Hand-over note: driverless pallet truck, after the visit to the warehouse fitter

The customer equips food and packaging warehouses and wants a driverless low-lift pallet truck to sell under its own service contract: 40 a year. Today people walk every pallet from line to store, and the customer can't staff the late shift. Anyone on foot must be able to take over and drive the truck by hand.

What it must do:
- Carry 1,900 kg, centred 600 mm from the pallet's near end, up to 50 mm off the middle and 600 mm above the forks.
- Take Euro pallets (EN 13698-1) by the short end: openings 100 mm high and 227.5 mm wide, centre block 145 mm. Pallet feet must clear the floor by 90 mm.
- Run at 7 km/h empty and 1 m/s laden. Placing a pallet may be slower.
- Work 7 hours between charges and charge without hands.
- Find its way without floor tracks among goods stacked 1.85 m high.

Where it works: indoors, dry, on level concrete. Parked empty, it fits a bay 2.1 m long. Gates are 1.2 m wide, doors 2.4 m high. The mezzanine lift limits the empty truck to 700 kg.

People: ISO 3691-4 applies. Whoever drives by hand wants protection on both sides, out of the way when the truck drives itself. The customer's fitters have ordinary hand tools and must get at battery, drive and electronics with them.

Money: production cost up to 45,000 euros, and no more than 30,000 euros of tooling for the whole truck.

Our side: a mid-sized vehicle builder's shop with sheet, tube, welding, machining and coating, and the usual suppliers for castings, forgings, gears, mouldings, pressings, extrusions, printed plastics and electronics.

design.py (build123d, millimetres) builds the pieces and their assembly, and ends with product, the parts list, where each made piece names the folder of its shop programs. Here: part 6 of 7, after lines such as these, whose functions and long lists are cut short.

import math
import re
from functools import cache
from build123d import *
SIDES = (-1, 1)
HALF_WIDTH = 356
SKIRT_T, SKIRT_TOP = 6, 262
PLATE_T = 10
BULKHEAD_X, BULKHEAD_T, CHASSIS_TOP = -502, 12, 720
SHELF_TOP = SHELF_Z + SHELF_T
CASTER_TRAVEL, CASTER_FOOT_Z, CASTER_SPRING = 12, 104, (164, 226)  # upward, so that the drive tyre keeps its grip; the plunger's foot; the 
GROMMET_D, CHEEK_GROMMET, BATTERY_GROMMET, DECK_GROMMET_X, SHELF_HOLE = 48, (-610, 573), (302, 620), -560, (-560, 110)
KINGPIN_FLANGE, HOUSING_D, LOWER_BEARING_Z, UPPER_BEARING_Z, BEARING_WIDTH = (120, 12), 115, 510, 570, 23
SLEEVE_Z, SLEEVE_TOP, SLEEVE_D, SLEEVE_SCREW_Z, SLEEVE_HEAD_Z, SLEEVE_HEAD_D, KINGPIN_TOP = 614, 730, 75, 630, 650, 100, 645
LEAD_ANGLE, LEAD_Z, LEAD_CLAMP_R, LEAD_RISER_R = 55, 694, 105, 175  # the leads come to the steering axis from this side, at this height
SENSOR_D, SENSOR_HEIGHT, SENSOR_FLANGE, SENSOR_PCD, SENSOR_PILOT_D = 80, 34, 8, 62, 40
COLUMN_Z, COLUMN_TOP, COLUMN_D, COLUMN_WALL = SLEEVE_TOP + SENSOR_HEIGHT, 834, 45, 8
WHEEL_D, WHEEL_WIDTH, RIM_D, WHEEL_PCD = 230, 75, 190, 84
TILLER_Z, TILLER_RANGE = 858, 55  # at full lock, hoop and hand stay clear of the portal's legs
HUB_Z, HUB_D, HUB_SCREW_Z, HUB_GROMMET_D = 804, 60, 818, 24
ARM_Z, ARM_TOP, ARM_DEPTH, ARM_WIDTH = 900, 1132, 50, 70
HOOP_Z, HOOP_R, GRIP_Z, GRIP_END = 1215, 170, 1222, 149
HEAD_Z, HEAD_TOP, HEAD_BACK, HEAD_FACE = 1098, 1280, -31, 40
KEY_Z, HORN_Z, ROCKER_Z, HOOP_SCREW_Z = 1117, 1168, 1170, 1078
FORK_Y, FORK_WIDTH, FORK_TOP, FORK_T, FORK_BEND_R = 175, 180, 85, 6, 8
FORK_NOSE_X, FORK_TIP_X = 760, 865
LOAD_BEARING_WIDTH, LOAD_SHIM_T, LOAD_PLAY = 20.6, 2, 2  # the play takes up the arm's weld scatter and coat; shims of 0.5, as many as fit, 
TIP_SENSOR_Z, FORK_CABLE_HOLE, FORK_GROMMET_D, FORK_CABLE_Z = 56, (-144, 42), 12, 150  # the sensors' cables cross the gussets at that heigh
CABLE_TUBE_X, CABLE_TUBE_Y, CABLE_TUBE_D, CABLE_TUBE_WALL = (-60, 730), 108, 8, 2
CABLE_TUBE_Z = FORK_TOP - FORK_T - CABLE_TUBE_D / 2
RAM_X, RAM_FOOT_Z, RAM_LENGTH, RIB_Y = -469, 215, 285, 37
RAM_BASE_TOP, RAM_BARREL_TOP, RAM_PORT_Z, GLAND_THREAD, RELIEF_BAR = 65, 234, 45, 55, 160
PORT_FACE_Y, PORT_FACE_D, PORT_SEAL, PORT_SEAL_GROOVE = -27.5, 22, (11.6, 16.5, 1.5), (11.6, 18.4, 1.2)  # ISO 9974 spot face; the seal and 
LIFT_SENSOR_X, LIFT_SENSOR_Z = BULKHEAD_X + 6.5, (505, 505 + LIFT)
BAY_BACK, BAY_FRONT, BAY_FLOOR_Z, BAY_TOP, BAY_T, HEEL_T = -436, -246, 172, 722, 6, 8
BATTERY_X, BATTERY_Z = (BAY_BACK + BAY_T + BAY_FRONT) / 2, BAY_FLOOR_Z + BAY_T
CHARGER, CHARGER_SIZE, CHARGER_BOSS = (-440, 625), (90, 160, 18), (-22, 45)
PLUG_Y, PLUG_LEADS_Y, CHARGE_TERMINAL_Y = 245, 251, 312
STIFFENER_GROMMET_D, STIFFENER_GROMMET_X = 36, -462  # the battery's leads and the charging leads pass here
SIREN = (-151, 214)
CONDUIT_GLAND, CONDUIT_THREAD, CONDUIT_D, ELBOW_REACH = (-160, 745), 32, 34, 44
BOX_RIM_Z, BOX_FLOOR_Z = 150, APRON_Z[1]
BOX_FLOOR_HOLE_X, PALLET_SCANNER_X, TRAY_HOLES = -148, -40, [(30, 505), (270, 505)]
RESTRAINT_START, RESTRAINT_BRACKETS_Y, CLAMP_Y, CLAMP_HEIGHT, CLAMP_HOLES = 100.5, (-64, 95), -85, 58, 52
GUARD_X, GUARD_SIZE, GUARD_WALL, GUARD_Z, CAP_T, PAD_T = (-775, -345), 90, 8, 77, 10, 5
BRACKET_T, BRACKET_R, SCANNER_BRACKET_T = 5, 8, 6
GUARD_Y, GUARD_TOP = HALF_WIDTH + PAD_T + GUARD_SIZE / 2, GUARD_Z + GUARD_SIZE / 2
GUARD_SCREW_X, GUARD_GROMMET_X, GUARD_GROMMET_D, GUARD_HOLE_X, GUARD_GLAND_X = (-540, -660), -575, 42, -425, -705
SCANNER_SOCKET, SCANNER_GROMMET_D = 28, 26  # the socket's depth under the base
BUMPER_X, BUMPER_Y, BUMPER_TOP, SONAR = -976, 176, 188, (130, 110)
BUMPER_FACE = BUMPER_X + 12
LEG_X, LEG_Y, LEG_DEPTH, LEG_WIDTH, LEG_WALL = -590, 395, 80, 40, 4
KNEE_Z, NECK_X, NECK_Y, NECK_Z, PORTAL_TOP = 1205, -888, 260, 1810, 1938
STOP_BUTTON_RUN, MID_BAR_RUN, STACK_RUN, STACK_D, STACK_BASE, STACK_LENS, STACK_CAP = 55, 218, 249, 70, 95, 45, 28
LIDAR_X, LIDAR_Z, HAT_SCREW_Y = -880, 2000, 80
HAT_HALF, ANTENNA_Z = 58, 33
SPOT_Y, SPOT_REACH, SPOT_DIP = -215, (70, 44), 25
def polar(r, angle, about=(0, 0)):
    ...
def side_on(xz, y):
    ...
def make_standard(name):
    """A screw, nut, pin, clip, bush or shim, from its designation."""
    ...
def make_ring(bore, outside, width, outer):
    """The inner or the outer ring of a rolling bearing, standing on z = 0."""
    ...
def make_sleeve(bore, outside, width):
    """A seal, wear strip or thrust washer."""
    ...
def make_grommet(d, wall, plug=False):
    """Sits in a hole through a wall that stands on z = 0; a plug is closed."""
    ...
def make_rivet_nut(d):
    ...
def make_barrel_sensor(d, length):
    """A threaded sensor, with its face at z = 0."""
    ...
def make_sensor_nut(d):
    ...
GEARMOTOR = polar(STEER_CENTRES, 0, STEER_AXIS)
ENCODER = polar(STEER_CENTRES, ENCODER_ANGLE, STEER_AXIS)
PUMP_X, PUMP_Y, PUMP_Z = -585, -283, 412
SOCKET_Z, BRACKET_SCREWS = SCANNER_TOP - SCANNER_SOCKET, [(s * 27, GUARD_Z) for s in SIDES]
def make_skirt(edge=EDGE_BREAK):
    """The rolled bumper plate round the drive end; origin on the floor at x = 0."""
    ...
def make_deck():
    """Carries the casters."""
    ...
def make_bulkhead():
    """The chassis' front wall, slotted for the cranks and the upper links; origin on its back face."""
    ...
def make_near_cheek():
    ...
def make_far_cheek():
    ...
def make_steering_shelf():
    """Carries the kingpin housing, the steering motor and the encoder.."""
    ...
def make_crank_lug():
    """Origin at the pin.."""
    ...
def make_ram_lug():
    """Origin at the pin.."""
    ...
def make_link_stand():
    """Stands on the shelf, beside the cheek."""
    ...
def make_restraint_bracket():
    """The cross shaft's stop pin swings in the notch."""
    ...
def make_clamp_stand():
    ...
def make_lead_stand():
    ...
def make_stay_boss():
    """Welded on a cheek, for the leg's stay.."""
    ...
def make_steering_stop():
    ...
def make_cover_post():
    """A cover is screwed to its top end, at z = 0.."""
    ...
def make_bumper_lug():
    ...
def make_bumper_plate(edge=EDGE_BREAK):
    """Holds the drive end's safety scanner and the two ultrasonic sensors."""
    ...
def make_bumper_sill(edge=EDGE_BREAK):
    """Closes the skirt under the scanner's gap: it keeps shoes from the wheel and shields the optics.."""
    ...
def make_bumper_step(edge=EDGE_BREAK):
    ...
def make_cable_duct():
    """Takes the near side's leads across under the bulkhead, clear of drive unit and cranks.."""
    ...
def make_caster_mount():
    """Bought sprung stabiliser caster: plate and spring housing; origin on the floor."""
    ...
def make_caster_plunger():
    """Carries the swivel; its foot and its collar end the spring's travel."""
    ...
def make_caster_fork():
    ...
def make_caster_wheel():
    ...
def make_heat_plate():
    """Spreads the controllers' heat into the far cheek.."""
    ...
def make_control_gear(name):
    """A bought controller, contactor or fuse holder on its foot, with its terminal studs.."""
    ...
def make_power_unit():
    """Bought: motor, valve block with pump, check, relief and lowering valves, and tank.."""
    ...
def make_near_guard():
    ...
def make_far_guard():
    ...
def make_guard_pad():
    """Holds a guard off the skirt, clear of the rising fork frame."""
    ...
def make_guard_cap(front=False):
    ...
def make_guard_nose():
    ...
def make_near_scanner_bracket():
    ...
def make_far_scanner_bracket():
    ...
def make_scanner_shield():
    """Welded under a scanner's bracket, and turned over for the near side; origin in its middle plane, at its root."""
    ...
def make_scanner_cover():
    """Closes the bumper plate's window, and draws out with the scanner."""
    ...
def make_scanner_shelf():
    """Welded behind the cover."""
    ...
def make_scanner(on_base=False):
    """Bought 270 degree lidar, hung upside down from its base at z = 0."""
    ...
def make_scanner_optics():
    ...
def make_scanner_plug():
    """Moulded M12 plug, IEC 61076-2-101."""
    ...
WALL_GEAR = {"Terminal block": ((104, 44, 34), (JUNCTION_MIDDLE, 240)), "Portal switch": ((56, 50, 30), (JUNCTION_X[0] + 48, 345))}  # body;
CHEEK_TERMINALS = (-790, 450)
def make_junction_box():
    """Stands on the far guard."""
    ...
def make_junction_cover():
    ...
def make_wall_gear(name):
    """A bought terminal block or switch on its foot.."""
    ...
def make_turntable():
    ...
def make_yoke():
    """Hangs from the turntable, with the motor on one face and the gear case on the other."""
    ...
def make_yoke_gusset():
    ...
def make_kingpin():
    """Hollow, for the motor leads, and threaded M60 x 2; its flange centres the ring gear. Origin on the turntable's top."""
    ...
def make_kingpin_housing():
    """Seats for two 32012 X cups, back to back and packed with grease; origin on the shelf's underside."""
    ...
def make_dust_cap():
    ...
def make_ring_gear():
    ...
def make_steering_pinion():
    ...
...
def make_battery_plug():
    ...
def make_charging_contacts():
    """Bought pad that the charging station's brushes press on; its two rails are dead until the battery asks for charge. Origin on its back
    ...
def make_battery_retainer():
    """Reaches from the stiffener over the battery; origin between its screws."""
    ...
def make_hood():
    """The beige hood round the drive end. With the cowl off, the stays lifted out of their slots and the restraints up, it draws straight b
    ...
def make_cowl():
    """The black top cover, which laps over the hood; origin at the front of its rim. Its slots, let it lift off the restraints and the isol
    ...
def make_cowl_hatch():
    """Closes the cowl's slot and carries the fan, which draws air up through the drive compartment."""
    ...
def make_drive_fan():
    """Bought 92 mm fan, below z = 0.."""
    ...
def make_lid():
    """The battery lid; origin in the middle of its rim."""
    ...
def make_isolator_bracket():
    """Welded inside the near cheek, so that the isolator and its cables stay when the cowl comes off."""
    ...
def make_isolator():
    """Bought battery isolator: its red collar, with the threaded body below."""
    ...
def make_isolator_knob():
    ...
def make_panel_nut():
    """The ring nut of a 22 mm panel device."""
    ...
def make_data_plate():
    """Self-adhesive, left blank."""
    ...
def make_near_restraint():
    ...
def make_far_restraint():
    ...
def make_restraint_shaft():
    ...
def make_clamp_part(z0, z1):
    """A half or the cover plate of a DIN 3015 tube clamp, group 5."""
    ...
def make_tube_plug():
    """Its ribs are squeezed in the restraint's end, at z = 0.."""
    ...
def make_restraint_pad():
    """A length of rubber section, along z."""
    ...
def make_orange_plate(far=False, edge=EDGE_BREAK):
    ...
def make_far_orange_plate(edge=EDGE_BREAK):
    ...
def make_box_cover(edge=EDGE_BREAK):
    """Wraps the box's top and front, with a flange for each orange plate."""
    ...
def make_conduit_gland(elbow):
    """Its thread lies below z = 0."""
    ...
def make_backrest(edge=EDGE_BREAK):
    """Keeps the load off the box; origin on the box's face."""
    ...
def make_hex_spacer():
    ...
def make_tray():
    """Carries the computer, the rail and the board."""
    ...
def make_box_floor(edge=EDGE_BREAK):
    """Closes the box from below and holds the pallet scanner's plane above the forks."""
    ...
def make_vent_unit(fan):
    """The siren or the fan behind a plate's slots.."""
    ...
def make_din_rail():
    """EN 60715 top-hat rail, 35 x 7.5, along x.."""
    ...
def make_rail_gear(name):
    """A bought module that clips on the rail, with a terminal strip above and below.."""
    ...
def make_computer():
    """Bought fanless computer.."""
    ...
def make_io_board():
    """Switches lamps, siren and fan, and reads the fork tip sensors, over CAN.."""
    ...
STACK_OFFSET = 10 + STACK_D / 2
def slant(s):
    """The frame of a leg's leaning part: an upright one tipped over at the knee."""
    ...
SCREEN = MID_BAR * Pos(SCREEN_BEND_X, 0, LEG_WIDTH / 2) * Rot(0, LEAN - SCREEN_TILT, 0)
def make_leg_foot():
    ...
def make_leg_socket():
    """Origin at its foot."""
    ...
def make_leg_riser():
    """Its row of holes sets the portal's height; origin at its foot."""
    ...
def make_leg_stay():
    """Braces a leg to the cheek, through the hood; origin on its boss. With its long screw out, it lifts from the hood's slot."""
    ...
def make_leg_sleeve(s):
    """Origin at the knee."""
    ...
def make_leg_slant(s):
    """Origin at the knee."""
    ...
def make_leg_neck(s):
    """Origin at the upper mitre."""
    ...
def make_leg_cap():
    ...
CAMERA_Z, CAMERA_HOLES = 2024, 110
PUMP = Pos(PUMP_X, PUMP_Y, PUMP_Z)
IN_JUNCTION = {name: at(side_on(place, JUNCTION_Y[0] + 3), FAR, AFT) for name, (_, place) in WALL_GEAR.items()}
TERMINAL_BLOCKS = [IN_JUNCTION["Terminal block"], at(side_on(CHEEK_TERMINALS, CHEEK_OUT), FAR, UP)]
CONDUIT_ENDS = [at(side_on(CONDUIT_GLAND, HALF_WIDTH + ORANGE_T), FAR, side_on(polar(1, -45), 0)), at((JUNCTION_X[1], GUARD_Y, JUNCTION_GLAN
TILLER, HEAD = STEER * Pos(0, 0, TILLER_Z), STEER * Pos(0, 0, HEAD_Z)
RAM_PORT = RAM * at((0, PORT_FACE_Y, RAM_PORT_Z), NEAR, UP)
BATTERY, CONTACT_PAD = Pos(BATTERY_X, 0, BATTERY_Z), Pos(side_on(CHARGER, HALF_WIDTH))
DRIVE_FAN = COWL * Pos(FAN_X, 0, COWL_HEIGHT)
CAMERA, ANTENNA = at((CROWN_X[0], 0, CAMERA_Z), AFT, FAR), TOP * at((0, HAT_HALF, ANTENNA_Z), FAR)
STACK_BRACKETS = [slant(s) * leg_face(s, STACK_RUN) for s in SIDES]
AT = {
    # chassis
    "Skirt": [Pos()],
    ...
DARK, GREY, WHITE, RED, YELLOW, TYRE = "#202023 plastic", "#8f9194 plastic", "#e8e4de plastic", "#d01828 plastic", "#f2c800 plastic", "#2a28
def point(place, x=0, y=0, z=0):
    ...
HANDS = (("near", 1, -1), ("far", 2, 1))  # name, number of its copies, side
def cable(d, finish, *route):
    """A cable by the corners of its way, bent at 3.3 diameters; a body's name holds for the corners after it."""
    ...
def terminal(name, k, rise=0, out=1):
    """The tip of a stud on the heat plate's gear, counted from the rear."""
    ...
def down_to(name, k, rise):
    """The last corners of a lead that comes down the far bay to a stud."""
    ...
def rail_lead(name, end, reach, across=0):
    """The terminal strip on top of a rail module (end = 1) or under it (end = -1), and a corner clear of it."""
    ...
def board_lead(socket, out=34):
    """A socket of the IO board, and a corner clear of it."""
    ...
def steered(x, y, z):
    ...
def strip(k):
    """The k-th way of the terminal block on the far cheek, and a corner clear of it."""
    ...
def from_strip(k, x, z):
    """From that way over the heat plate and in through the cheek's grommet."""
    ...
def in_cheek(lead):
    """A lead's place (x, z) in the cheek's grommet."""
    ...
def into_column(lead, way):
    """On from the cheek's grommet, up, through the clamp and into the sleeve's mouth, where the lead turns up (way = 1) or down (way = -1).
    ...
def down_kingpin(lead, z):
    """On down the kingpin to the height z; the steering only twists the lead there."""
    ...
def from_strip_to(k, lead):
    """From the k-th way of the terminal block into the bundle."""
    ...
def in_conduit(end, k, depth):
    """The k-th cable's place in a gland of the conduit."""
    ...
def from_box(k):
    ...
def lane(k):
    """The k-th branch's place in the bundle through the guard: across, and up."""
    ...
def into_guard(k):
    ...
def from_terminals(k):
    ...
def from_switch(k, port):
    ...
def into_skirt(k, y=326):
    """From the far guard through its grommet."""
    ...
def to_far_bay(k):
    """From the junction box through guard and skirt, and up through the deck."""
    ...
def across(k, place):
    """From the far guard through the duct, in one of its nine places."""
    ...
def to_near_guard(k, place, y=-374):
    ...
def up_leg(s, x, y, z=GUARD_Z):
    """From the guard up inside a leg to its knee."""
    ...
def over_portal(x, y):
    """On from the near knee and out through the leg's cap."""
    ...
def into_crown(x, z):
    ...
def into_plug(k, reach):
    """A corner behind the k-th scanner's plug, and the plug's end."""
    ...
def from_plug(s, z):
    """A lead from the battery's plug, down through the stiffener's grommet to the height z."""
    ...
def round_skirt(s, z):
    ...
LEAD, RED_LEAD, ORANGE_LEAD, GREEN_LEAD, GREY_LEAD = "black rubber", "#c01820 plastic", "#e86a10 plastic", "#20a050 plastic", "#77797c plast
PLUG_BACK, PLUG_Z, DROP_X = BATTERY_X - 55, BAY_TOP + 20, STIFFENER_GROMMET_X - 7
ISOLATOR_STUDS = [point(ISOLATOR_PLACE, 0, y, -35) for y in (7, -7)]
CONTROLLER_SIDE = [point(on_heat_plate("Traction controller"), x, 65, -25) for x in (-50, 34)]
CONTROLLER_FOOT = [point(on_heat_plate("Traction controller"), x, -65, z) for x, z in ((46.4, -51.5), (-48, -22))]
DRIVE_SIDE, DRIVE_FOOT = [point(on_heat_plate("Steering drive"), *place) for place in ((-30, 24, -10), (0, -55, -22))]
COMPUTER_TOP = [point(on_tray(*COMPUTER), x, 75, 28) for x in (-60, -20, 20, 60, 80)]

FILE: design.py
STACK_FEET = [[point(b, x, 15 * f, z) for x, f, z in ((-36, 0, -12), (-36, 0, 14), (-18, 1, STACK_OFFSET - 12), (0, 1, STACK_OFFSET - 12))] for b in STACK_BRACKETS]
SONAR_ENDS = [[(-880, s * (SONAR[0] - 12), SONAR[1]), (-915, s * (SONAR[0] - 3), SONAR[1]), (BUMPER_FACE + 26, s * SONAR[0], SONAR[1])] for s in SIDES]
TRUNKS = [  # the conduit's cables: what each carries, diameter, colour, and the module that it starts from
    ("safety inputs", 11, YELLOW, "Safety controller"), ("battery feed", 8, RED_LEAD, "DC converter"), ("control 24 V", 7, RED_LEAD, "Fuse block"), ("safety outputs", 6, YELLOW, "Safety relay"),
    ("Ethernet", 6, GREEN_LEAD, "Ethernet switch"), ("coax", 5, LEAD, "Radio"), ("CAN", 6, GREY_LEAD, None), ("lamps", 5, GREY_LEAD, None),
]

CABLES = [
    # power
    cable(13, RED_LEAD, "forks", *from_plug(-1, 680), (-448, 238, 600), (-448, 227, 400), "chassis", (-448, 322, 400), (-448, 304, 628), (-556, 304, 628), (-552, 298, 757), (-640, 180, 757),
          (-640, ISOLATOR_STUDS[0][1], 757), ISOLATOR_STUDS[0]),
    cable(13, LEAD, "forks", *from_plug(1, 600), (-464, 227, 400), "chassis", (-464, 322, 400), (-464, 304, 613), (-556, 304, 613), *down_to("Traction controller", 3, 130)),
    cable(13, RED_LEAD, "chassis", ISOLATOR_STUDS[1], (-622, ISOLATOR_STUDS[1][1], 742), (-622, 170, 742), (-690, 282, 742), terminal("Main fuse", 0)),
    cable(13, RED_LEAD, "chassis", terminal("Main fuse", 1), terminal("Main fuse", 1, -50, 6), terminal("Line contactor", 0, -50), terminal("Line contactor", 0)),
    cable(13, RED_LEAD, "chassis", terminal("Line contactor", 1, 0, 2), terminal("Line contactor", 1, -50, 10), terminal("Traction controller", 4)),
    *[cable(13, ORANGE_LEAD, "chassis", *down_to("Traction controller", k, 130)[:0:-1], (CHEEK_GROMMET[0] + x, 320, CHEEK_GROMMET[1] + z), *down_kingpin(phase, 480), steered(26 * (k - 1), 0, 452))
      for k, phase in enumerate("UWV") for x, z in [in_cheek(phase)]],
    cable(7, RED_LEAD, "chassis", terminal("Line contactor", 1), terminal("Line contactor", 1, 30, 4), terminal("Pump contactor", 1, 30, 4), terminal("Pump contactor", 1)),
    cable(7, RED_LEAD, "chassis", terminal("Pump contactor", 0), (-634, 303, 729), (-650, 195, 729), (-654, 165, 743), (-654, -110, 743), (-654, -150, 729), (-654, PUMP_Y, 729),
          (-654, PUMP_Y, 628), (PUMP_X - 25, PUMP_Y, 628)),
    cable(7, LEAD, "chassis", terminal("Traction controller", 3), (-530, 328, 460), (-530, 328, 768), (-530, PUMP_Y, 768), (-530, PUMP_Y, 628), (PUMP_X + 25, PUMP_Y, 628)),
    cable(8, LEAD, "chassis", terminal("Traction controller", 4), terminal("Traction controller", 4, -45, 6), terminal("Steering drive", 1, -50, 36), terminal("Steering drive", 1)),
    cable(8, ORANGE_LEAD, "chassis", terminal("Steering drive", 0), (-724, 281, 731), (-724, 190, 731), (GEARMOTOR[0], 120, 731), (GEARMOTOR[0], 40, 731)),
    *[cable(9, finish, "forks", *[point(CONTACT_PAD, CHARGER_BOSS[0] + 7 * s, y, CHARGER_BOSS[1]) for y in (-BAY_T - 2, CHARGE_TERMINAL_Y - HALF_WIDTH + 3 * s - 2)], (DROP_X - 3, CHARGE_TERMINAL_Y + 7 * s, BAY_TOP + 13),
            (BATTERY_X - 40, CHARGE_TERMINAL_Y + 7 * s, BAY_TOP + 13)) for s, finish in zip(SIDES, (RED_LEAD, LEAD))],
    cable(13, LEAD, "chassis", point(PUMP, 66), (RAM_X, PUMP_Y, PUMP_Z), (RAM_X, PUMP_Y, RAM_FOOT_Z + RAM_PORT_Z), "ram", point(RAM_PORT, z=20)),  # hydraulic hose
    # drive end: brake, motor encoder, tiller, its switch, torque sensor, lift sensors, steering encoder and fan
    cable(5, GREY_LEAD, "chassis", *from_strip_to(0, "brake"), *down_kingpin("brake", 465), steered(-52, 26, 465), steered(-52, -30, 462), steered(-20, -133, 462), steered(0, -133, 402)),
    cable(5, GREY_LEAD, "chassis", *from_strip_to(1, "encoder"), *down_kingpin("encoder", 465), steered(52, -30, 462), steered(20, -163, 462), steered(0, -163, 362)),
    cable(5, GREY_LEAD, "chassis", *from_strip_to(2, "tiller"), *into_column("tiller", 1), "steering", steered(3, 3, COLUMN_TOP + 6), steered(15, 13, TILLER_Z), "tiller", steered(15, 13, ARM_Z + 20), steered(15, 13, 1140)),
    *[cable(2, finish, "tiller", steered(15, 13, 1140), *[steered(x + side, y + side * (abs(y) < 20), z) for x, y, z in corners]) for side, finish in ((-1.2, RED_LEAD), (1.2, LEAD)) for corners in (
        [(15, 0, 1144), (29, 0, 1144), (29, 0, KEY_Z + 8)], [(10, 0, HORN_Z), (26, 0, HORN_Z)], [(15, 0, 1200), (15, 0, 1240), (4, 0, 1252), (4, 0, HEAD_TOP - 14)],
        *[[(4, 0, ROCKER_Z), (4, s * 24.5, ROCKER_Z)] for s in SIDES], *[[(12.5, 0, GRIP_Z), (12.5, s * 26.5, GRIP_Z)] for s in SIDES])],
    cable(3, GREY_LEAD, "chassis", *from_strip_to(3, "switch"), *into_column("switch", 1), "steering", steered(-3, -4, COLUMN_TOP + 4), steered(-31, -1, COLUMN_TOP + 4), steered(-31, -1, TILLER_Z),
          *[point(TILLER * Pos(side_on(TILLER_SENSOR, y))) for y in (-1, -12)]),
    cable(3, GREY_LEAD, "chassis", *from_strip_to(4, "torque"), *into_column("torque", 1), "steering", steered(*polar(10, LEAD_ANGLE - 120), SLEEVE_TOP + SENSOR_HEIGHT - SENSOR_FLANGE)),
    *[cable(3, GREY_LEAD, "chassis", *from_strip(5 + k, 18, -1 - 5 * k), (SHELF_HOLE[0], SHELF_HOLE[1] + 5 * k, 572 - 5 * k), (SHELF_HOLE[0], SHELF_HOLE[1] + 5 * k, z), (-539, RIB_Y + 6, z), (LIFT_SENSOR_X - 30, RIB_Y, z))
      for k, z in enumerate(LIFT_SENSOR_Z)],
    cable(5, GREY_LEAD, "chassis", *from_strip(7, -18, -2), (-642, 90, 617), (-642, -40, 617), (*ENCODER, 617), (*ENCODER, SHELF_TOP + 48)),
    cable(3, LEAD, "chassis", *from_strip(8, 18, 4), *[point(DRIVE_FAN, -30, y, -15) for y in (100, 46)]),
    # the terminal block's leads to both drives and the line contactor, the CAN link, and the traction controller's outputs
    cable(7, GREY_LEAD, "chassis", *strip(9), (-744, 280, 430), (-744, 280, 478), (CONTROLLER_SIDE[0][0], 255, 478), CONTROLLER_SIDE[0]),
    cable(6, GREY_LEAD, "chassis", strip(10)[0], DRIVE_SIDE),
    cable(3, YELLOW, "chassis", *strip(11), (-749, 262, 470), (-545, 262, 470), (-545, 262, 496)),
    cable(5, GREY_LEAD, "chassis", CONTROLLER_FOOT[1], (*CONTROLLER_FOOT[1][:2], 302), (*DRIVE_FOOT[:2], 302), DRIVE_FOOT),
    cable(4, YELLOW, "chassis", *strip(12), (-746, 300, 420), (-700, 300, 640), (-648, 290, 724), (-644, 185, 724), (-644, 165, 741), (-644, -110, 741), (-644, -150, 729), (-644, -296, 729),
          (-720, -296, 700), (-720, -273, PUMP_Z), point(PUMP, -94, 10)),  # lowering valve
    cable(3, GREY_LEAD, "chassis", (-604, 262, 496), (-604, 262, 480), (CONTROLLER_SIDE[1][0], 255, 476), CONTROLLER_SIDE[1]),
    # conduit from the box to the junction box, bowed to give the lift its slack; its eight cables are drawn from each gland on
    cable(CONDUIT_D, LEAD, "forks", *[point(CONDUIT_ENDS[0], x, 0, ELBOW_REACH) for x in (ELBOW_REACH - 16, 180)], "chassis", *[point(CONDUIT_ENDS[1], z=z) for z in (317, 8)]),
    *[cable(d, finish, "chassis", in_conduit(1, k, 0), corner, (corner[0], corner[1] - 10, WALL_GEAR["Terminal block"][1][1] + 22)) for k, (what, d, finish, _) in enumerate(TRUNKS)
      if what not in ("Ethernet", "coax") for corner in [in_conduit(1, k, 50 + 9 * k)]],
    cable(6, GREEN_LEAD, "chassis", in_conduit(1, 4, 0), in_conduit(1, 4, 28), point(IN_JUNCTION["Portal switch"], -28, -14, 18)),
    cable(4, RED_LEAD, "chassis", point(IN_JUNCTION["Portal switch"], 23, -25, 12), point(TERMINAL_BLOCKS[0], 46, 22, 12)),
    # from the junction box to the drive end: safety inputs and outputs, CAN, and the battery feed's two cores
    *[cable(d, YELLOW, "chassis", *to_far_bay(k), (-700, 274 - 12 * k, 304), (CHEEK_TERMINALS[0] + 12 * k, 240, 304), point(TERMINAL_BLOCKS[1], -52, 12 * k, 20)) for k, d in enumerate((11, 6))],
    cable(6, GREY_LEAD, "chassis", *to_far_bay(2), CONTROLLER_FOOT[0]),
    cable(5, RED_LEAD, "chassis", *to_far_bay(3), (-690, 330, 312), (-700, 322, 460), terminal("Main fuse", 1)),
    cable(5, LEAD, "chassis", *to_far_bay(4), terminal("Traction controller", 3, -80, 16), terminal("Traction controller", 3, -25, 16), terminal("Traction controller", 3)),
    # safety scanners and ultrasonic sensors
    cable(6, LEAD, "chassis", *from_terminals(12), *to_near_guard(12, 8, -GUARD_Y), (-400, -GUARD_Y, SOCKET_Z), *into_plug(0, 12)),
    cable(6, LEAD, "chassis", *from_terminals(17)[:-1], (GUARD_HOLE_X - lane(17)[1], GUARD_Y, SOCKET_Z - 6), *into_plug(1, 12)),
    cable(6, LEAD, "chassis", *from_terminals(10), *into_skirt(10), *round_skirt(1, 196), (-900, 130, 135), (-920, 80, 135), (-922, 55, 196), *into_plug(2, 24)),  # its dip lets the scanner draw out
    cable(4, LEAD, "chassis", *from_terminals(11), *across(11, 2), *round_skirt(-1, 205), *SONAR_ENDS[0]),
    cable(4, LEAD, "chassis", *from_terminals(9), *into_skirt(9), *round_skirt(1, 205), *SONAR_ENDS[1]),
    # portal: stop buttons, light stacks, lidar, camera, antenna, spots and screen
    *[cable(4, YELLOW, "chassis", *start, *up_leg(s, 12, -4, z), point(slant(s), 4, -s * 4, STOP_BUTTON_RUN - 11))
      for s, start, z in zip(SIDES, ([*from_terminals(13), *to_near_guard(13, 4)], from_terminals(8)), (GUARD_Z, GUARD_Z + 6))],
    *[cable(4, LEAD, "chassis", *start, *up_leg(s, 15, 4, z), point(slant(s), 23, -4, 120), point(slant(s), 0, -s * 8, STACK_RUN - 56), *feet)
      for s, start, z, feet in zip(SIDES, ([*from_terminals(14), *to_near_guard(14, 5)], from_terminals(19)), (GUARD_Z + 8, GUARD_Z - 12), STACK_FEET)],
    cable(6, GREEN_LEAD, "chassis", *from_switch(5, -1), *to_near_guard(5, 0), *up_leg(-1, -25, -4, GUARD_Z - 8), *over_portal(-25, -4), *into_crown(3.5, -3), (NECK_X - 55, -58, PORTAL_TOP + 24),
          (NECK_X - 50, 0, PORTAL_TOP + 22), (LIDAR_X, 0, PORTAL_TOP + 22), (LIDAR_X, 0, LIDAR_Z)),
    cable(5, GREEN_LEAD, "chassis", *from_switch(6, 0), *to_near_guard(6, 1), *up_leg(-1, -25, 4), *over_portal(-25, 4), *into_crown(0, 4), (NECK_X - 46, -62, PORTAL_TOP + 40),
          (NECK_X - 52, 0, PORTAL_TOP + 40), (NECK_X - 52, 0, CAMERA_Z), point(CAMERA)),
    cable(5, LEAD, "chassis", in_conduit(1, 5, 0), in_conduit(1, 5, 32), (-384, GUARD_Y + 18, 272), (-384, GUARD_Y + 18, 200), *into_guard(18), *to_near_guard(18, 3), *up_leg(-1, -17, 0, GUARD_Z - 8), *over_portal(-17, 0),
          *into_crown(-4, -3), (NECK_X - 60, -60, PORTAL_TOP + 32), (NECK_X - 58, 20, PORTAL_TOP + ANTENNA_Z), point(ANTENNA, z=-38), point(ANTENNA, z=-12)),
    *[cable(3, LEAD, "chassis", *from_terminals(k), *to_near_guard(k, place), *up_leg(-1, -17, 5 * s), *over_portal(-17, 5 * s), (x, SPOT_Y - 30, z + 12), (x, SPOT_Y - 9, z))
      for s, k, place, lamp in zip(SIDES, (15, 16), (6, 7), AT["Spot lamp"]) for x, _, z in [point(lamp, z=7)]],
    *[cable(6, LEAD, "chassis", *start, (GUARD_GLAND_X, GUARD_Y + 4 * k, GUARD_Z - 6), (GUARD_GLAND_X, GUARD_Y + 4 * k, 200), (LEG_X - 46, LEG_Y + 8 * k, 420), *[(LEG_X - 45, LEG_Y - 5 + 4 * k, z) for z in (900, 1060)],
            (LEG_X - 62 + 6 * k, LEG_Y - 8 + 8 * k, KNEE_Z - 10), *[point(slant(1), -45, -5 + 4 * k, run) for run in (100, 680)], point(slant(1), -46 + 5 * k, -60 + 6 * k, 680),
            point(SCREEN, -22, 150 + 8 * k, 200), point(SCREEN, -22, 150 + 8 * k, 148.5)) for k, start in zip(SIDES, (from_terminals(20), from_switch(7, 1)))],
    # electronics box
    *[cable(d, finish, "forks", *from_box(k), (lead[1][0], lead[1][1], CONDUIT_GLAND[1]), lead[0]) for k, (_, d, finish, name) in enumerate(TRUNKS) if name for lead in [rail_lead(name, 1, 90)]],
    cable(6, GREY_LEAD, "forks", *from_box(6), *[(x, TRAY_HOLES[0][0] - 8, TRAY_HOLES[0][1]) for x in (-160, -97)], (*COMPUTER_TOP[4][:2], TRAY_HOLES[0][1]), COMPUTER_TOP[4]),
    cable(5, GREY_LEAD, "forks", *from_box(7), (-160, *TRAY_HOLES[1]), (-80, *TRAY_HOLES[1]), *board_lead("lamps", 44)[::-1]),
    *[cable(4, finish, "forks", *rail_lead(a, -1, reach, -12), *rail_lead(b, -1, reach, 12)[::-1]) for a, b, reach, finish in (
        ("Fuse block", "DC converter", 20, RED_LEAD), ("Fuse block", "Safety controller", 36, RED_LEAD), ("Fuse block", "Radio", 30, RED_LEAD), ("Radio", "Ethernet switch", 18, GREEN_LEAD), ("Safety relay", "Safety controller", 24, YELLOW))],
    *[cable(4, finish, "forks", *rail_lead(name, -1, 45), (top[0], top[1], top[2] + 22), top) for name, finish, top in zip(("Safety controller", "Ethernet switch", "Fuse block"), (GREEN_LEAD, GREEN_LEAD, RED_LEAD), COMPUTER_TOP)],
    cable(4, GREY_LEAD, "forks", COMPUTER_TOP[3], (*COMPUTER_TOP[3][:2], 492), (-78, 120, 492), *board_lead("CAN")[::-1]),
    cable(4, RED_LEAD, "forks", *rail_lead("Fuse block", -1, 40, 20), *board_lead("supply", 44)[::-1]),
    *[cable(3, LEAD, "forks", *board_lead(name), (-82, 200, 290), (-82, s * 300, 290), (-120, s * 310, SIREN[1] + 32), (-120, s * (HALF_WIDTH - 32), SIREN[1] + 32)) for name, s in zip(("siren", "fan"), SIDES)],
    *[cable(3, LEAD, "forks", *board_lead(f"{hand} tip"), (-82, s * 8, 250), (BOX_FLOOR_HOLE_X, s * 8, 210), (BOX_FLOOR_HOLE_X, s * 8, FORK_CABLE_Z), (FORK_CABLE_HOLE[0], y, FORK_CABLE_Z), (FORK_CABLE_HOLE[0], y, 66),
            *[(x + 8 * k, s * CABLE_TUBE_Y, CABLE_TUBE_Z) for k, x in zip(SIDES, CABLE_TUBE_X)], (775, s * CABLE_TUBE_Y, 63), (805, s * FORK_Y, TIP_SENSOR_Z), (FORK_TIP_X - 31, s * FORK_Y, TIP_SENSOR_Z)) for hand, _, s in HANDS for y in [s * (FORK_Y - FORK_CABLE_HOLE[1])]],
    cable(5, GREEN_LEAD, "forks", into_plug(3, 0)[1], (BOX_FLOOR_HOLE_X + 4, 0, BOX_FLOOR_Z - SCANNER_SOCKET), (BOX_FLOOR_HOLE_X + 4, 0, 300), (-150, *TRAY_HOLES[0]), (-60, *TRAY_HOLES[0]), *rail_lead("Ethernet switch", -1, 40, -14)[::-1]),
]


if __name__ == "__main__":
    assembly = Compound(children=[
        *[place * make_skirt() for place in AT["Skirt"]],  # Skirt
        *[place * make_deck() for place in AT["Deck"]],  # Deck
        *[place * make_bulkhead() for place in AT["Bulkhead"]],  # Bulkhead
        *[place * make_near_cheek() for place in AT["Near cheek"]],  # Near cheek
        *[place * make_far_cheek() for place in AT["Far cheek"]],  # Far cheek
        *[place * make_steering_shelf() for place in AT["Steering shelf"]],  # Steering shelf
        *[place * make_crank_lug() for place in AT["Crank lug"]],  # Crank lug
        *[place * make_ram_lug() for place in AT["Ram lug"]],  # Ram lug
        *[place * make_link_stand() for place in AT["Link stand"]],  # Link stand
        *[place * make_restraint_bracket() for place in AT["Restraint bracket"]],  # Restraint bracket
        *[place * make_clamp_stand() for place in AT["Clamp stand"]],  # Clamp stand
        *[place * make_lead_stand() for place in AT["Lead stand"]],  # Lead stand
        *[place * make_stay_boss() for place in AT["Stay boss"]],  # Stay boss
        *[place * make_steering_stop() for place in AT["Steering stop"]],  # Steering stop
        *[place * make_cover_post() for place in AT["Cover post"]],  # Cover post
        *[place * make_bumper_lug() for place in AT["Bumper lug"]],  # Bumper lug
        *[place * make_bumper_plate() for place in AT["Bumper plate"]],  # Bumper plate
        *[place * make_bumper_step() for place in AT["Bumper step"]],  # Bumper step
        *[place * make_bumper_sill() for place in AT["Bumper sill"]],  # Bumper sill
        *[place * make_cable_duct() for place in AT["Cable duct"]],  # Cable duct
        *[place * make_barrel_sensor(18, 30) for place in AT["Ultrasonic sensor"]],  # Ultrasonic sensor
        *[place * make_sensor_nut(18) for place in AT["Ultrasonic nut"]],  # Ultrasonic nut

        *[place * make_grommet(SCANNER_GROMMET_D, SKIRT_T + 0.4) for place in AT["Skirt grommet"]],  # Skirt grommet
        *[place * make_grommet(GUARD_GROMMET_D, SKIRT_T + PAD_T + GUARD_WALL) for place in AT["Guard grommet"]],  # Guard grommet
        *[place * make_caster_mount() for place in AT["Caster mount"]],  # Caster mount
        *[place * make_sleeve(32, 44, CASTER_SPRING[1] - CASTER_SPRING[0]) for place in AT["Caster spring"]],  # Caster spring
        *[place * make_caster_plunger() for place in AT["Caster plunger"]],  # Caster plunger
        *[place * make_caster_fork() for place in AT["Caster fork"]],  # Caster fork
        *[place * make_caster_wheel() for place in AT["Caster wheel"]],  # Caster wheel
        *[place * make_standard("Caster screw") for place in AT["Caster screw"]],  # Caster screw
        *[place * make_heat_plate() for place in AT["Heat plate"]],  # Heat plate
        *[place * make_standard("Heat plate screw") for place in AT["Heat plate screw"]],  # Heat plate screw
        *[place * make_control_gear("Traction controller") for place in AT["Traction controller"]],  # Traction controller
        *[place * make_control_gear("Steering drive") for place in AT["Steering drive"]],  # Steering drive
        *[place * make_control_gear("Line contactor") for place in AT["Line contactor"]],  # Line contactor
        *[place * make_control_gear("Pump contactor") for place in AT["Pump contactor"]],  # Pump contactor
        *[place * make_control_gear("Main fuse") for place in AT["Main fuse"]],  # Main fuse
        *[place * make_standard("Control gear screw") for place in AT["Control gear screw"]],  # Control gear screw
        *[place * make_power_unit() for place in AT["Power unit"]],  # Power unit
        *[place * make_standard("Pump screw") for place in AT["Pump screw"]],  # Pump screw
        *[place * make_barrel_sensor(12, 30) for place in AT["Lift sensor"]],  # Lift sensor
        *[place * make_sensor_nut(12) for place in AT["Sensor nut"]],  # Sensor nut
        *[place * make_grommet(GROMMET_D, PLATE_T) for place in AT["Plate grommet"]],  # Plate grommet
        *[place * make_grommet(GROMMET_D, BULKHEAD_T) for place in AT["Bulkhead grommet"]],  # Bulkhead grommet
        *[place * make_near_guard() for place in AT["Near guard"]],  # Near guard
        *[place * make_far_guard() for place in AT["Far guard"]],  # Far guard
        *[place * make_guard_pad() for place in AT["Guard pad"]],  # Guard pad
        *[place * make_guard_cap() for place in AT["Guard cap"]],  # Guard cap
        *[place * make_guard_nose() for place in AT["Guard nose"]],  # Guard nose
        *[place * make_standard("Guard screw") for place in AT["Guard screw"]],  # Guard screw
        *[place * make_near_scanner_bracket() for place in AT["Near scanner bracket"]],  # Near scanner bracket
        *[place * make_far_scanner_bracket() for place in AT["Far scanner bracket"]],  # Far scanner bracket
        *[place * make_scanner_shield() for place in AT["Scanner shield"]],  # Scanner shield
        *[place * make_standard("Scanner bracket screw") for place in AT["Scanner bracket screw"]],  # Scanner bracket screw
        *[place * make_grommet(SCANNER_GROMMET_D, SCANNER_BRACKET_T) for place in AT["Scanner grommet"]],  # Scanner grommet
        *[place * make_scanner_cover() for place in AT["Scanner cover"]],  # Scanner cover
        *[place * make_scanner_shelf() for place in AT["Scanner shelf"]],  # Scanner shelf
        *[place * make_standard("Scanner cover screw") for place in AT["Scanner cover screw"]],  # Scanner cover screw
        *[place * make_scanner() for place in AT["Scanner"]],  # Scanner
        *[place * make_scanner(True) for place in AT["Bumper scanner"]],  # Bumper scanner
        *[place * make_scanner_optics() for place in AT["Scanner optics"]],  # Scanner optics
        *[place * make_scanner_plug() for place in AT["Scanner plug"]],  # Scanner plug
        *[place * make_standard("Scanner spacer") for place in AT["Scanner spacer"]],  # Scanner spacer
        *[place * make_standard("Scanner screw") for place in AT["Scanner screw"]],  # Scanner screw
        *[place * make_junction_box() for place in AT["Junction box"]],  # Junction box
        *[place * make_grommet(GROMMET_D, GUARD_WALL) for place in AT["Junction grommet"]],  # Junction grommet
        *[place * make_wall_gear("Terminal block") for place in AT["Terminal block"]],  # Terminal block
        *[place * make_wall_gear("Portal switch") for place in AT["Portal switch"]],  # Portal switch
        *[place * make_standard("Terminal screw") for place in AT["Terminal screw"]],  # Terminal screw
        *[place * make_junction_cover() for place in AT["Junction cover"]],  # Junction cover
        *[place * make_standard("Junction screw") for place in AT["Junction screw"]],  # Junction screw
        *[place * make_gland(25, 8) for place in AT["Cable gland"]],  # Cable gland
        *[place * make_kingpin_housing() for place in AT["Kingpin housing"]],  # Kingpin housing
        *[place * make_standard("Housing screw") for place in AT["Housing screw"]],  # Housing screw
        *[place * make_ring(60, 95, BEARING_WIDTH, True) for place in AT["Kingpin bearing outer"]],  # Kingpin bearing outer
        *[place * make_ring(60, 95, BEARING_WIDTH, False) for place in AT["Kingpin bearing inner"]],  # Kingpin bearing inner
        *[place * make_sleeve(104, 114, 4.5) for place in AT["Kingpin seal"]],  # Kingpin seal
        *[place * make_standard("Kingpin nut") for place in AT["Kingpin nut"]],  # Kingpin nut
        *[place * make_dust_cap() for place in AT["Dust cap"]],  # Dust cap
        *[place * make_kingpin() for place in AT["Kingpin"]],  # Kingpin
        *[place * make_standard("Kingpin screw") for place in AT["Kingpin screw"]],  # Kingpin screw
        *[place * make_turntable() for place in AT["Turntable"]],  # Turntable
        *[place * make_yoke() for place in AT["Yoke"]],  # Yoke
        *[place * make_yoke_gusset() for place in AT["Yoke gusset"]],  # Yoke gusset
        *[place * make_ring_gear() for place in AT["Ring gear"]],  # Ring gear
        *[place * make_standard("Ring gear screw") for place in AT["Ring gear screw"]],  # Ring gear screw
        *[place * make_steering_motor() for place in AT["Steering motor"]],  # Steering motor
        *[place * make_unit_shaft(19) for place in AT["Steering motor shaft"]],  # Steering motor shaft
        *[place * make_standard("Steering motor screw") for place in AT["Steering motor screw"]],  # Steering motor screw
        *[place * make_standard("Steering key") for place in AT["Steering key"]],  # Steering key
        *[place * make_steering_pinion() for place in AT["Steering pinion"]],  # Steering pinion
        *[place * make_steering_encoder() for place in AT["Steering encoder"]],  # Steering encoder
        *[place * make_unit_shaft(10) for place in AT["Steering encoder shaft"]],  # Steering encoder shaft
        *[place * make_standard("Steering encoder screw") for place in AT["Steering encoder screw"]],  # Steering encoder screw
        *[place * make_encoder_pinion() for place in AT["Encoder pinion"]],  # Encoder pinion
        *[place * make_standard("Pinion set screw") for place in AT["Pinion set screw"]],  # Pinion set screw
        *[place * make_column_sleeve() for place in AT["Column sleeve"]],  # Column sleeve
        *[place * make_stop_lug() for place in AT["Stop lug"]],  # Stop lug
        *[place * make_kingpin_liner() for place in AT["Kingpin liner"]],  # Kingpin liner
        *[place * make_lead_insert() for place in AT["Lead insert"]],  # Lead insert
        *[place * make_torque_sensor() for place in AT["Torque sensor"]],  # Torque sensor
        *[place * make_standard("Sensor screw") for place in AT["Sensor screw"]],  # Sensor screw
        *[place * make_column() for place in AT["Column"]],  # Column
        *[place * make_column_flange() for place in AT["Column flange"]],  # Column flange
        *[place * make_standard("Sleeve screw") for place in AT["Sleeve screw"]],  # Sleeve screw
        *[place * make_gear_case() for place in AT["Gear case"]],  # Gear case
        *[place * make_gear_cover() for place in AT["Gear cover"]],  # Gear cover
        *[place * make_standard("Case dowel") for place in AT["Case dowel"]],  # Case dowel
        *[place * make_standard("Cover screw") for place in AT["Cover screw"]],  # Cover screw
        *[place * make_standard("Yoke washer") for place in AT["Yoke washer"]],  # Yoke washer
        *[place * make_standard("Yoke screw") for place in AT["Yoke screw"]],  # Yoke screw
        *[place * make_sleeve(10.2, 14, 1.5) for place in AT["Plug ring"]],  # Plug ring
        *[place * make_standard("Oil plug") for place in AT["Oil plug"]],  # Oil plug
        *[place * make_breather() for place in AT["Breather"]],  # Breather
        *[place * make_wheel_axle() for place in AT["Wheel axle"]],  # Wheel axle
        *[place * make_sleeve(42, 62, 7) for place in AT["Axle seal"]],  # Axle seal
        *[place * make_ring(35, 62, 18, True) for place in AT["Axle bearing outer"]],  # Axle bearing outer
        *[place * make_ring(35, 62, 18, False) for place in AT["Axle bearing inner"]],  # Axle bearing inner
        *[place * make_wheel_gear() for place in AT["Wheel gear"]],  # Wheel gear
        *[place * make_axle_spacer() for place in AT["Axle spacer"]],  # Axle spacer
        *[place * make_tab_washer() for place in AT["Tab washer"]],  # Tab washer
        *[place * make_standard("Axle nut") for place in AT["Axle nut"]],  # Axle nut
        *[place * make_wheel_hub() for place in AT["Wheel hub"]],  # Wheel hub
        *[place * make_drive_tyre() for place in AT["Drive tyre"]],  # Drive tyre
        *[place * make_sleeve(RIM_D, RIM_D + 8, WHEEL_WIDTH) for place in AT["Tyre band"]],  # Tyre band
        *[place * make_standard("Wheel screw") for place in AT["Wheel screw"]],  # Wheel screw
        *[place * make_layshaft() for place in AT["Layshaft"]],  # Layshaft
        *[place * make_standard("Lay key") for place in AT["Lay key"]],  # Lay key
        *[place * make_lay_gear() for place in AT["Lay gear"]],  # Lay gear
        *[place * make_standard("Lay shim") for place in AT["Lay shim"]],  # Lay shim
        *[place * make_lay_bearing_outer() for place in AT["Lay bearing outer"]],  # Lay bearing outer
        *[place * make_lay_bearing_inner() for place in AT["Lay bearing inner"]],  # Lay bearing inner
        *[place * make_traction_motor() for place in AT["Traction motor"]],  # Traction motor
        *[place * make_traction_rotor() for place in AT["Traction rotor"]],  # Traction rotor
        *[place * make_standard("Motor screw") for place in AT["Motor screw"]],  # Motor screw
        *[place * make_motor_pinion() for place in AT["Motor pinion"]],  # Motor pinion
        *[place * make_standard("Motor key") for place in AT["Motor key"]],  # Motor key
        *[place * make_standard("Motor nut") for place in AT["Motor nut"]],  # Motor nut
        *[place * make_brake() for place in AT["Brake"]],  # Brake
        *[place * make_brake_hub() for place in AT["Brake hub"]],  # Brake hub
        *[place * make_brake_disc() for place in AT["Brake disc"]],  # Brake disc
        *[place * make_standard("Brake key") for place in AT["Brake key"]],  # Brake key
        *[place * make_standard("Brake circlip") for place in AT["Brake circlip"]],  # Brake circlip
        *[place * make_standard("Brake screw") for place in AT["Brake screw"]],  # Brake screw
        *[place * make_motor_encoder() for place in AT["Motor encoder"]],  # Motor encoder
        *[place * make_standard("Motor encoder screw") for place in AT["Motor encoder screw"]],  # Motor encoder screw
        *[place * make_tiller_hub() for place in AT["Tiller hub"]],  # Tiller hub
        *[place * make_grommet(HUB_GROMMET_D, 6) for place in AT["Hub grommet"]],  # Hub grommet
        *[place * make_tiller_ear() for place in AT["Tiller ear"]],  # Tiller ear
        *[place * make_standard("Hub screw") for place in AT["Hub screw"]],  # Hub screw
        *[place * make_standard("Tiller bush") for place in AT["Tiller bush"]],  # Tiller bush
        *[place * make_barrel_sensor(8, 16) for place in AT["Tiller sensor"]],  # Tiller sensor
        *[place * make_sensor_nut(8) for place in AT["Tiller sensor nut"]],  # Tiller sensor nut
        *[place * make_tiller_lug() for place in AT["Tiller lug"]],  # Tiller lug
        *[place * make_tiller_arm() for place in AT["Tiller arm"]],  # Tiller arm
        *[place * make_tiller_shield() for place in AT["Tiller shield"]],  # Tiller shield
        *[place * make_standard("Tiller pivot") for place in AT["Tiller pivot"]],  # Tiller pivot
        *[place * make_standard("Tiller stop pin") for place in AT["Tiller stop pin"]],  # Tiller stop pin
        *[place * make_standard("Strut top pin") for place in AT["Strut top pin"]],  # Strut top pin
        *[place * make_standard("Strut foot pin") for place in AT["Strut foot pin"]],  # Strut foot pin
        *[place * make_standard("Strut spacer") for place in AT["Strut spacer"]],  # Strut spacer
        *[place * make_gas_spring() for place in AT["Gas spring"]],  # Gas spring
        *[place * make_gas_spring_rod() for place in AT["Gas spring rod"]],  # Gas spring rod
        *[place * make_tiller_dome() for place in AT["Tiller dome"]],  # Tiller dome
        *[place * make_standard("Dome screw") for place in AT["Dome screw"]],  # Dome screw
        *[place * make_tiller_hoop() for place in AT["Tiller hoop"]],  # Tiller hoop
        *[place * make_tiller_head() for place in AT["Tiller head"]],  # Tiller head
        *[place * make_rivet_nut(6) for place in AT["Small rivet nut"]],  # Small rivet nut
        *[place * make_standard("Tiller washer") for place in AT["Tiller washer"]],  # Tiller washer
        *[place * make_standard("Tiller screw") for place in AT["Tiller screw"]],  # Tiller screw
        *[place * make_grip() for place in AT["Grip"]],  # Grip
        *[place * make_standard("Grip screw") for place in AT["Grip screw"]],  # Grip screw
        *[place * make_thumb_wheel() for place in AT["Thumb wheel"]],  # Thumb wheel
        *[place * make_switch("key") for place in AT["Key switch"]],  # Key switch
        *[place * make_switch("horn") for place in AT["Horn pad"]],  # Horn pad
        *[place * make_switch("belly") for place in AT["Belly button"]],  # Belly button
        *[place * make_switch("rocker") for place in AT["Lift button"]],  # Lift button
        *[place * make_fork() for place in AT["Fork"]],  # Fork
        *[place * make_fork_nose() for place in AT["Fork nose"]],  # Fork nose
        *[place * make_doubler() for place in AT["Doubler"]],  # Doubler
        *[place * make_pivot_boss() for place in AT["Pivot boss"]],  # Pivot boss
        *[place * make_cable_tube() for place in AT["Cable tube"]],  # Cable tube
        *[place * make_heel_web() for place in AT["Heel web"]],  # Heel web
        *[place * make_web_pad() for place in AT["Web pad"]],  # Web pad
        *[place * make_heel_wall() for place in AT["Heel wall"]],  # Heel wall
        *[place * make_heel_stop() for place in AT["Heel stop"]],  # Heel stop
        *[place * make_heel_gusset() for place in AT["Heel gusset"]],  # Heel gusset
        *[place * make_fork_tie() for place in AT["Fork tie"]],  # Fork tie
        *[place * make_bay_wall() for place in AT["Bay wall"]],  # Bay wall
        *[place * make_bay_floor() for place in AT["Bay floor"]],  # Bay floor
        *[place * make_bay_side() for place in AT["Bay side"]],  # Bay side
        *[place * make_far_bay_side() for place in AT["Far bay side"]],  # Far bay side
        *[place * make_apron() for place in AT["Apron"]],  # Apron
        *[place * make_bay_stiffener() for place in AT["Bay stiffener"]],  # Bay stiffener
        *[place * make_grommet(STIFFENER_GROMMET_D, PLATE_T) for place in AT["Stiffener grommet"]],  # Stiffener grommet
        *[place * make_ram_rib() for place in AT["Ram rib"]],  # Ram rib
        *[place * make_link_lug() for place in AT["Link lug"]],  # Link lug
        *[place * make_barrel_sensor(12, 30) for place in AT["Fork tip sensor"]],  # Fork tip sensor
        *[place * make_grommet(FORK_GROMMET_D, FORK_T) for place in AT["Fork grommet"]],  # Fork grommet
        *[place * make_data_plate() for place in AT["Data plate"]],  # Data plate
        *[place * make_bell_crank() for place in AT["Bell crank"]],  # Bell crank
        *[place * make_torque_tube() for place in AT["Torque tube"]],  # Torque tube
        *[place * make_crank_shaft() for place in AT["Crank shaft"]],  # Crank shaft
        *[place * make_standard("Crank bush") for place in AT["Crank bush"]],  # Crank bush
        *[place * make_standard("Shaft stop screw") for place in AT["Shaft stop screw"]],  # Shaft stop screw
        *[place * make_upper_link() for place in AT["Upper link"]],  # Upper link
        *[place * make_standard("Link bush") for place in AT["Link bush"]],  # Link bush
        *[place * make_standard("Ram bush") for place in AT["Ram bush"]],  # Ram bush
        *[place * make_link_pin() for place in AT["Link pin"]],  # Link pin
        *[place * make_ram_pin() for place in AT["Ram pin"]],  # Ram pin
        *[place * make_standard("Ram pin screw") for place in AT["Ram pin screw"]],  # Ram pin screw
        *[place * make_standard("Link clip") for place in AT["Link clip"]],  # Link clip
        *[place * make_standard("Lock pin") for place in AT["Lock pin"]],  # Lock pin
        *[place * make_clevis() for place in AT["Clevis"]],  # Clevis
        *[place * make_standard("Clevis bush") for place in AT["Clevis bush"]],  # Clevis bush
        *[place * make_clevis_pin() for place in AT["Clevis pin"]],  # Clevis pin
        *[place * make_standard("Rod nut") for place in AT["Rod nut"]],  # Rod nut
        *[place * make_rod_end() for place in AT["Rod end"]],  # Rod end
        *[place * make_push_rod() for place in AT["Push rod"]],  # Push rod
        *[place * make_rod_eye() for place in AT["Rod eye"]],  # Rod eye
        *[place * make_standard("Rod bush") for place in AT["Rod bush"]],  # Rod bush
        *[place * make_rod_pin() for place in AT["Rod pin"]],  # Rod pin
        *[place * make_standard("Rod spring pin") for place in AT["Rod spring pin"]],  # Rod spring pin
        *[place * make_arm_cheek() for place in AT["Arm cheek"]],  # Arm cheek
        *[place * make_arm_lug() for place in AT["Arm lug"]],  # Arm lug
        *[place * make_arm_bridge() for place in AT["Arm bridge"]],  # Arm bridge
        *[place * make_standard("Arm bush") for place in AT["Arm bush"]],  # Arm bush
        *[place * make_arm_pivot() for place in AT["Arm pivot"]],  # Arm pivot
        *[place * make_standard("Pivot spring pin") for place in AT["Pivot spring pin"]],  # Pivot spring pin
        *[place * make_load_axle() for place in AT["Load axle"]],  # Load axle
        *[place * make_standard("Axle spring pin") for place in AT["Axle spring pin"]],  # Axle spring pin
        *[place * make_load_wheel() for place in AT["Load wheel"]],  # Load wheel
        *[place * make_ring(25, 52, LOAD_BEARING_WIDTH, True) for place in AT["Load bearing outer"]],  # Load bearing outer
        *[place * make_ring(25, 52, LOAD_BEARING_WIDTH, False) for place in AT["Load bearing inner"]],  # Load bearing inner
        *[place * make_standard("Load shim") for place in AT["Load shim"]],  # Load shim
        *[place * make_standard("Play shim") for place in AT["Play shim"]],  # Play shim
        *[place * make_standard("Load spacer") for place in AT["Load spacer"]],  # Load spacer
        *[place * make_ram_eye() for place in AT["Ram eye"]],  # Ram eye
        *[place * make_ram_base() for place in AT["Ram base"]],  # Ram base
        *[place * make_ram_barrel() for place in AT["Ram barrel"]],  # Ram barrel
        *[place * make_piston() for place in AT["Piston"]],  # Piston
        *[place * make_ram_gland() for place in AT["Ram gland"]],  # Ram gland
        *[place * make_sleeve(40, 43, 9.8) for place in AT["Wear strip"]],  # Wear strip
        *[place * make_sleeve(42, 51, 5.8) for place in AT["Piston seal"]],  # Piston seal
        *[place * make_sleeve(39.2, 46, 3.8) for place in AT["Wiper"]],  # Wiper
        *[place * make_hose_fitting() for place in AT["Hose fitting"]],  # Hose fitting
        *[place * make_sleeve(*PORT_SEAL) for place in AT["Port seal"]],  # Port seal
        *[place * make_battery() for place in AT["Battery"]],  # Battery
        *[place * make_battery_plug() for place in AT["Battery plug"]],  # Battery plug
        *[place * make_standard("Plug screw") for place in AT["Plug screw"]],  # Plug screw
        *[place * make_battery_retainer() for place in AT["Battery retainer"]],  # Battery retainer
        *[place * make_standard("Retainer screw") for place in AT["Retainer screw"]],  # Retainer screw
        *[place * make_charging_contacts() for place in AT["Charging contacts"]],  # Charging contacts
        *[place * make_standard("Contact screw") for place in AT["Contact screw"]],  # Contact screw
        *[place * make_hood() for place in AT["Hood"]],  # Hood
        *[place * make_cowl() for place in AT["Cowl"]],  # Cowl
        *[place * make_cowl_hatch() for place in AT["Cowl hatch"]],  # Cowl hatch
        *[place * make_standard("Hatch screw") for place in AT["Hatch screw"]],  # Hatch screw
        *[place * make_drive_fan() for place in AT["Drive fan"]],  # Drive fan
        *[place * make_standard("Fan screw") for place in AT["Fan screw"]],  # Fan screw
        *[place * make_lid() for place in AT["Lid"]],  # Lid
        *[place * make_sleeve(6.4, 18, 1.6) for place in AT["Cover washer"]],  # Cover washer
        *[place * make_standard("Hood screw") for place in AT["Hood screw"]],  # Hood screw
        *[place * make_standard("Cowl screw") for place in AT["Cowl screw"]],  # Cowl screw
        *[place * make_standard("Lid screw") for place in AT["Lid screw"]],  # Lid screw
        *[place * make_isolator_bracket() for place in AT["Isolator bracket"]],  # Isolator bracket
        *[place * make_isolator() for place in AT["Isolator"]],  # Isolator
        *[place * make_isolator_knob() for place in AT["Isolator knob"]],  # Isolator knob
        *[place * make_panel_nut() for place in AT["Isolator nut"]],  # Isolator nut
        *[place * make_restraint_shaft() for place in AT["Restraint shaft"]],  # Restraint shaft
        *[place * make_standard("Restraint stop pin") for place in AT["Restraint stop pin"]],  # Restraint stop pin
        *[place * make_clamp_part(0.4, CLAMP_HEIGHT / 2) for place in AT["Clamp half"]],  # Clamp half
        *[place * make_clamp_part(CLAMP_HEIGHT / 2, CLAMP_HEIGHT / 2 + 3) for place in AT["Clamp cover"]],  # Clamp cover
        *[place * make_standard("Clamp screw") for place in AT["Clamp screw"]],  # Clamp screw
        *[place * make_near_restraint() for place in AT["Near restraint"]],  # Near restraint
        *[place * make_far_restraint() for place in AT["Far restraint"]],  # Far restraint
        *[place * make_standard("Restraint pin") for place in AT["Restraint pin"]],  # Restraint pin
        *[place * make_tube_plug() for place in AT["Tube plug"]],  # Tube plug
        *[place * make_restraint_pad() for place in AT["Restraint pad"]],  # Restraint pad
        *[place * make_orange_plate() for place in AT["Orange plate"]],  # Orange plate
        *[place * make_far_orange_plate() for place in AT["Far orange plate"]],  # Far orange plate
        *[place * make_standard("Plate screw") for place in AT["Plate screw"]],  # Plate screw
        *[place * make_standard("Tray screw") for place in AT["Tray screw"]],  # Tray screw
        *[place * make_standard("Vent screw") for place in AT["Vent screw"]],  # Vent screw
        *[place * make_standard("Box cover screw") for place in AT["Box cover screw"]],  # Box cover screw
        *[place * make_vent_unit(False) for place in AT["Siren"]],  # Siren
        *[place * make_vent_unit(True) for place in AT["Fan"]],  # Fan
        *[place * make_conduit_gland(False) for place in AT["Conduit gland"]],  # Conduit gland
        *[place * make_conduit_gland(True) for place in AT["Conduit elbow"]],  # Conduit elbow
        *[place * make_sensor_nut(CONDUIT_THREAD) for place in AT["Gland nut"]],  # Gland nut
        *[place * make_box_cover() for place in AT["Box cover"]],  # Box cover
        *[place * make_standard("Clinch nut") for place in AT["Clinch nut"]],  # Clinch nut
        *[place * make_hex_spacer() for place in AT["Backrest spacer"]],  # Backrest spacer
        *[place * make_backrest() for place in AT["Backrest"]],  # Backrest
        *[place * make_standard("Backrest screw") for place in AT["Backrest screw"]],  # Backrest screw
        *[place * make_box_floor() for place in AT["Box floor"]],  # Box floor
        *[place * make_standard("Box floor screw") for place in AT["Box floor screw"]],  # Box floor screw
        *[place * make_grommet(30, 3) for place in AT["Floor grommet"]],  # Floor grommet
        *[place * make_scanner() for place in AT["Pallet scanner"]],  # Pallet scanner
        *[place * make_scanner_optics() for place in AT["Pallet scanner optics"]],  # Pallet scanner optics
        *[place * make_standard("Pallet scanner screw") for place in AT["Pallet scanner screw"]],  # Pallet scanner screw
        *[place * make_tray() for place in AT["Tray"]],  # Tray
        *[place * make_standard("Tray nut") for place in AT["Tray nut"]],  # Tray nut
        *[place * make_grommet(50, 3) for place in AT["Tray grommet"]],  # Tray grommet
        *[place * make_din_rail() for place in AT["DIN rail"]],  # DIN rail
        *[place * make_standard("Rail screw") for place in AT["Rail screw"]],  # Rail screw
        *[place * make_rail_gear("Safety controller") for place in AT["Safety controller"]],  # Safety controller
        *[place * make_rail_gear("Ethernet switch") for place in AT["Ethernet switch"]],  # Ethernet switch
        *[place * make_rail_gear("Radio") for place in AT["Radio"]],  # Radio
        *[place * make_rail_gear("Safety relay") for place in AT["Safety relay"]],  # Safety relay
        *[place * make_rail_gear("DC converter") for place in AT["DC converter"]],  # DC converter
        *[place * make_rail_gear("Fuse block") for place in AT["Fuse block"]],  # Fuse block
        *[place * make_computer() for place in AT["Computer"]],  # Computer
        *[place * make_standard("Computer screw") for place in AT["Computer screw"]],  # Computer screw
        *[place * make_standard("Board standoff") for place in AT["Board standoff"]],  # Board standoff
        *[place * make_io_board() for place in AT["IO board"]],  # IO board
        *[place * make_standard("Board screw") for place in AT["Board screw"]],  # Board screw
        *[place * make_leg_foot() for place in AT["Leg foot"]],  # Leg foot
        *[place * make_standard("Foot screw") for place in AT["Foot screw"]],  # Foot screw
        *[place * make_leg_socket() for place in AT["Leg socket"]],  # Leg socket
        *[place * make_leg_riser() for place in AT["Leg riser"]],  # Leg riser
        *[place * make_rivet_nut(8) for place in AT["Large rivet nut"]],  # Large rivet nut
        *[place * make_standard("Riser screw") for place in AT["Riser screw"]],  # Riser screw
        *[place * make_leg_stay() for place in AT["Leg stay"]],  # Leg stay
        *[place * make_standard("Crush tube") for place in AT["Crush tube"]],  # Crush tube
        *[place * make_standard("Stay washer") for place in AT["Stay washer"]],  # Stay washer
        *[place * make_standard("Stay screw") for place in AT["Stay screw"]],  # Stay screw
        *[place * make_leg_sleeve(-1) for place in AT["Near leg sleeve"]],  # Near leg sleeve
        *[place * make_leg_sleeve(1) for place in AT["Far leg sleeve"]],  # Far leg sleeve
        *[place * make_leg_slant(-1) for place in AT["Near leg slant"]],  # Near leg slant
        *[place * make_leg_slant(1) for place in AT["Far leg slant"]],  # Far leg slant
        *[place * make_leg_neck(-1) for place in AT["Near leg neck"]],  # Near leg neck
        *[place * make_leg_neck(1) for place in AT["Far leg neck"]],  # Far leg neck
        *[place * make_leg_cap() for place in AT["Leg cap"]],  # Leg cap
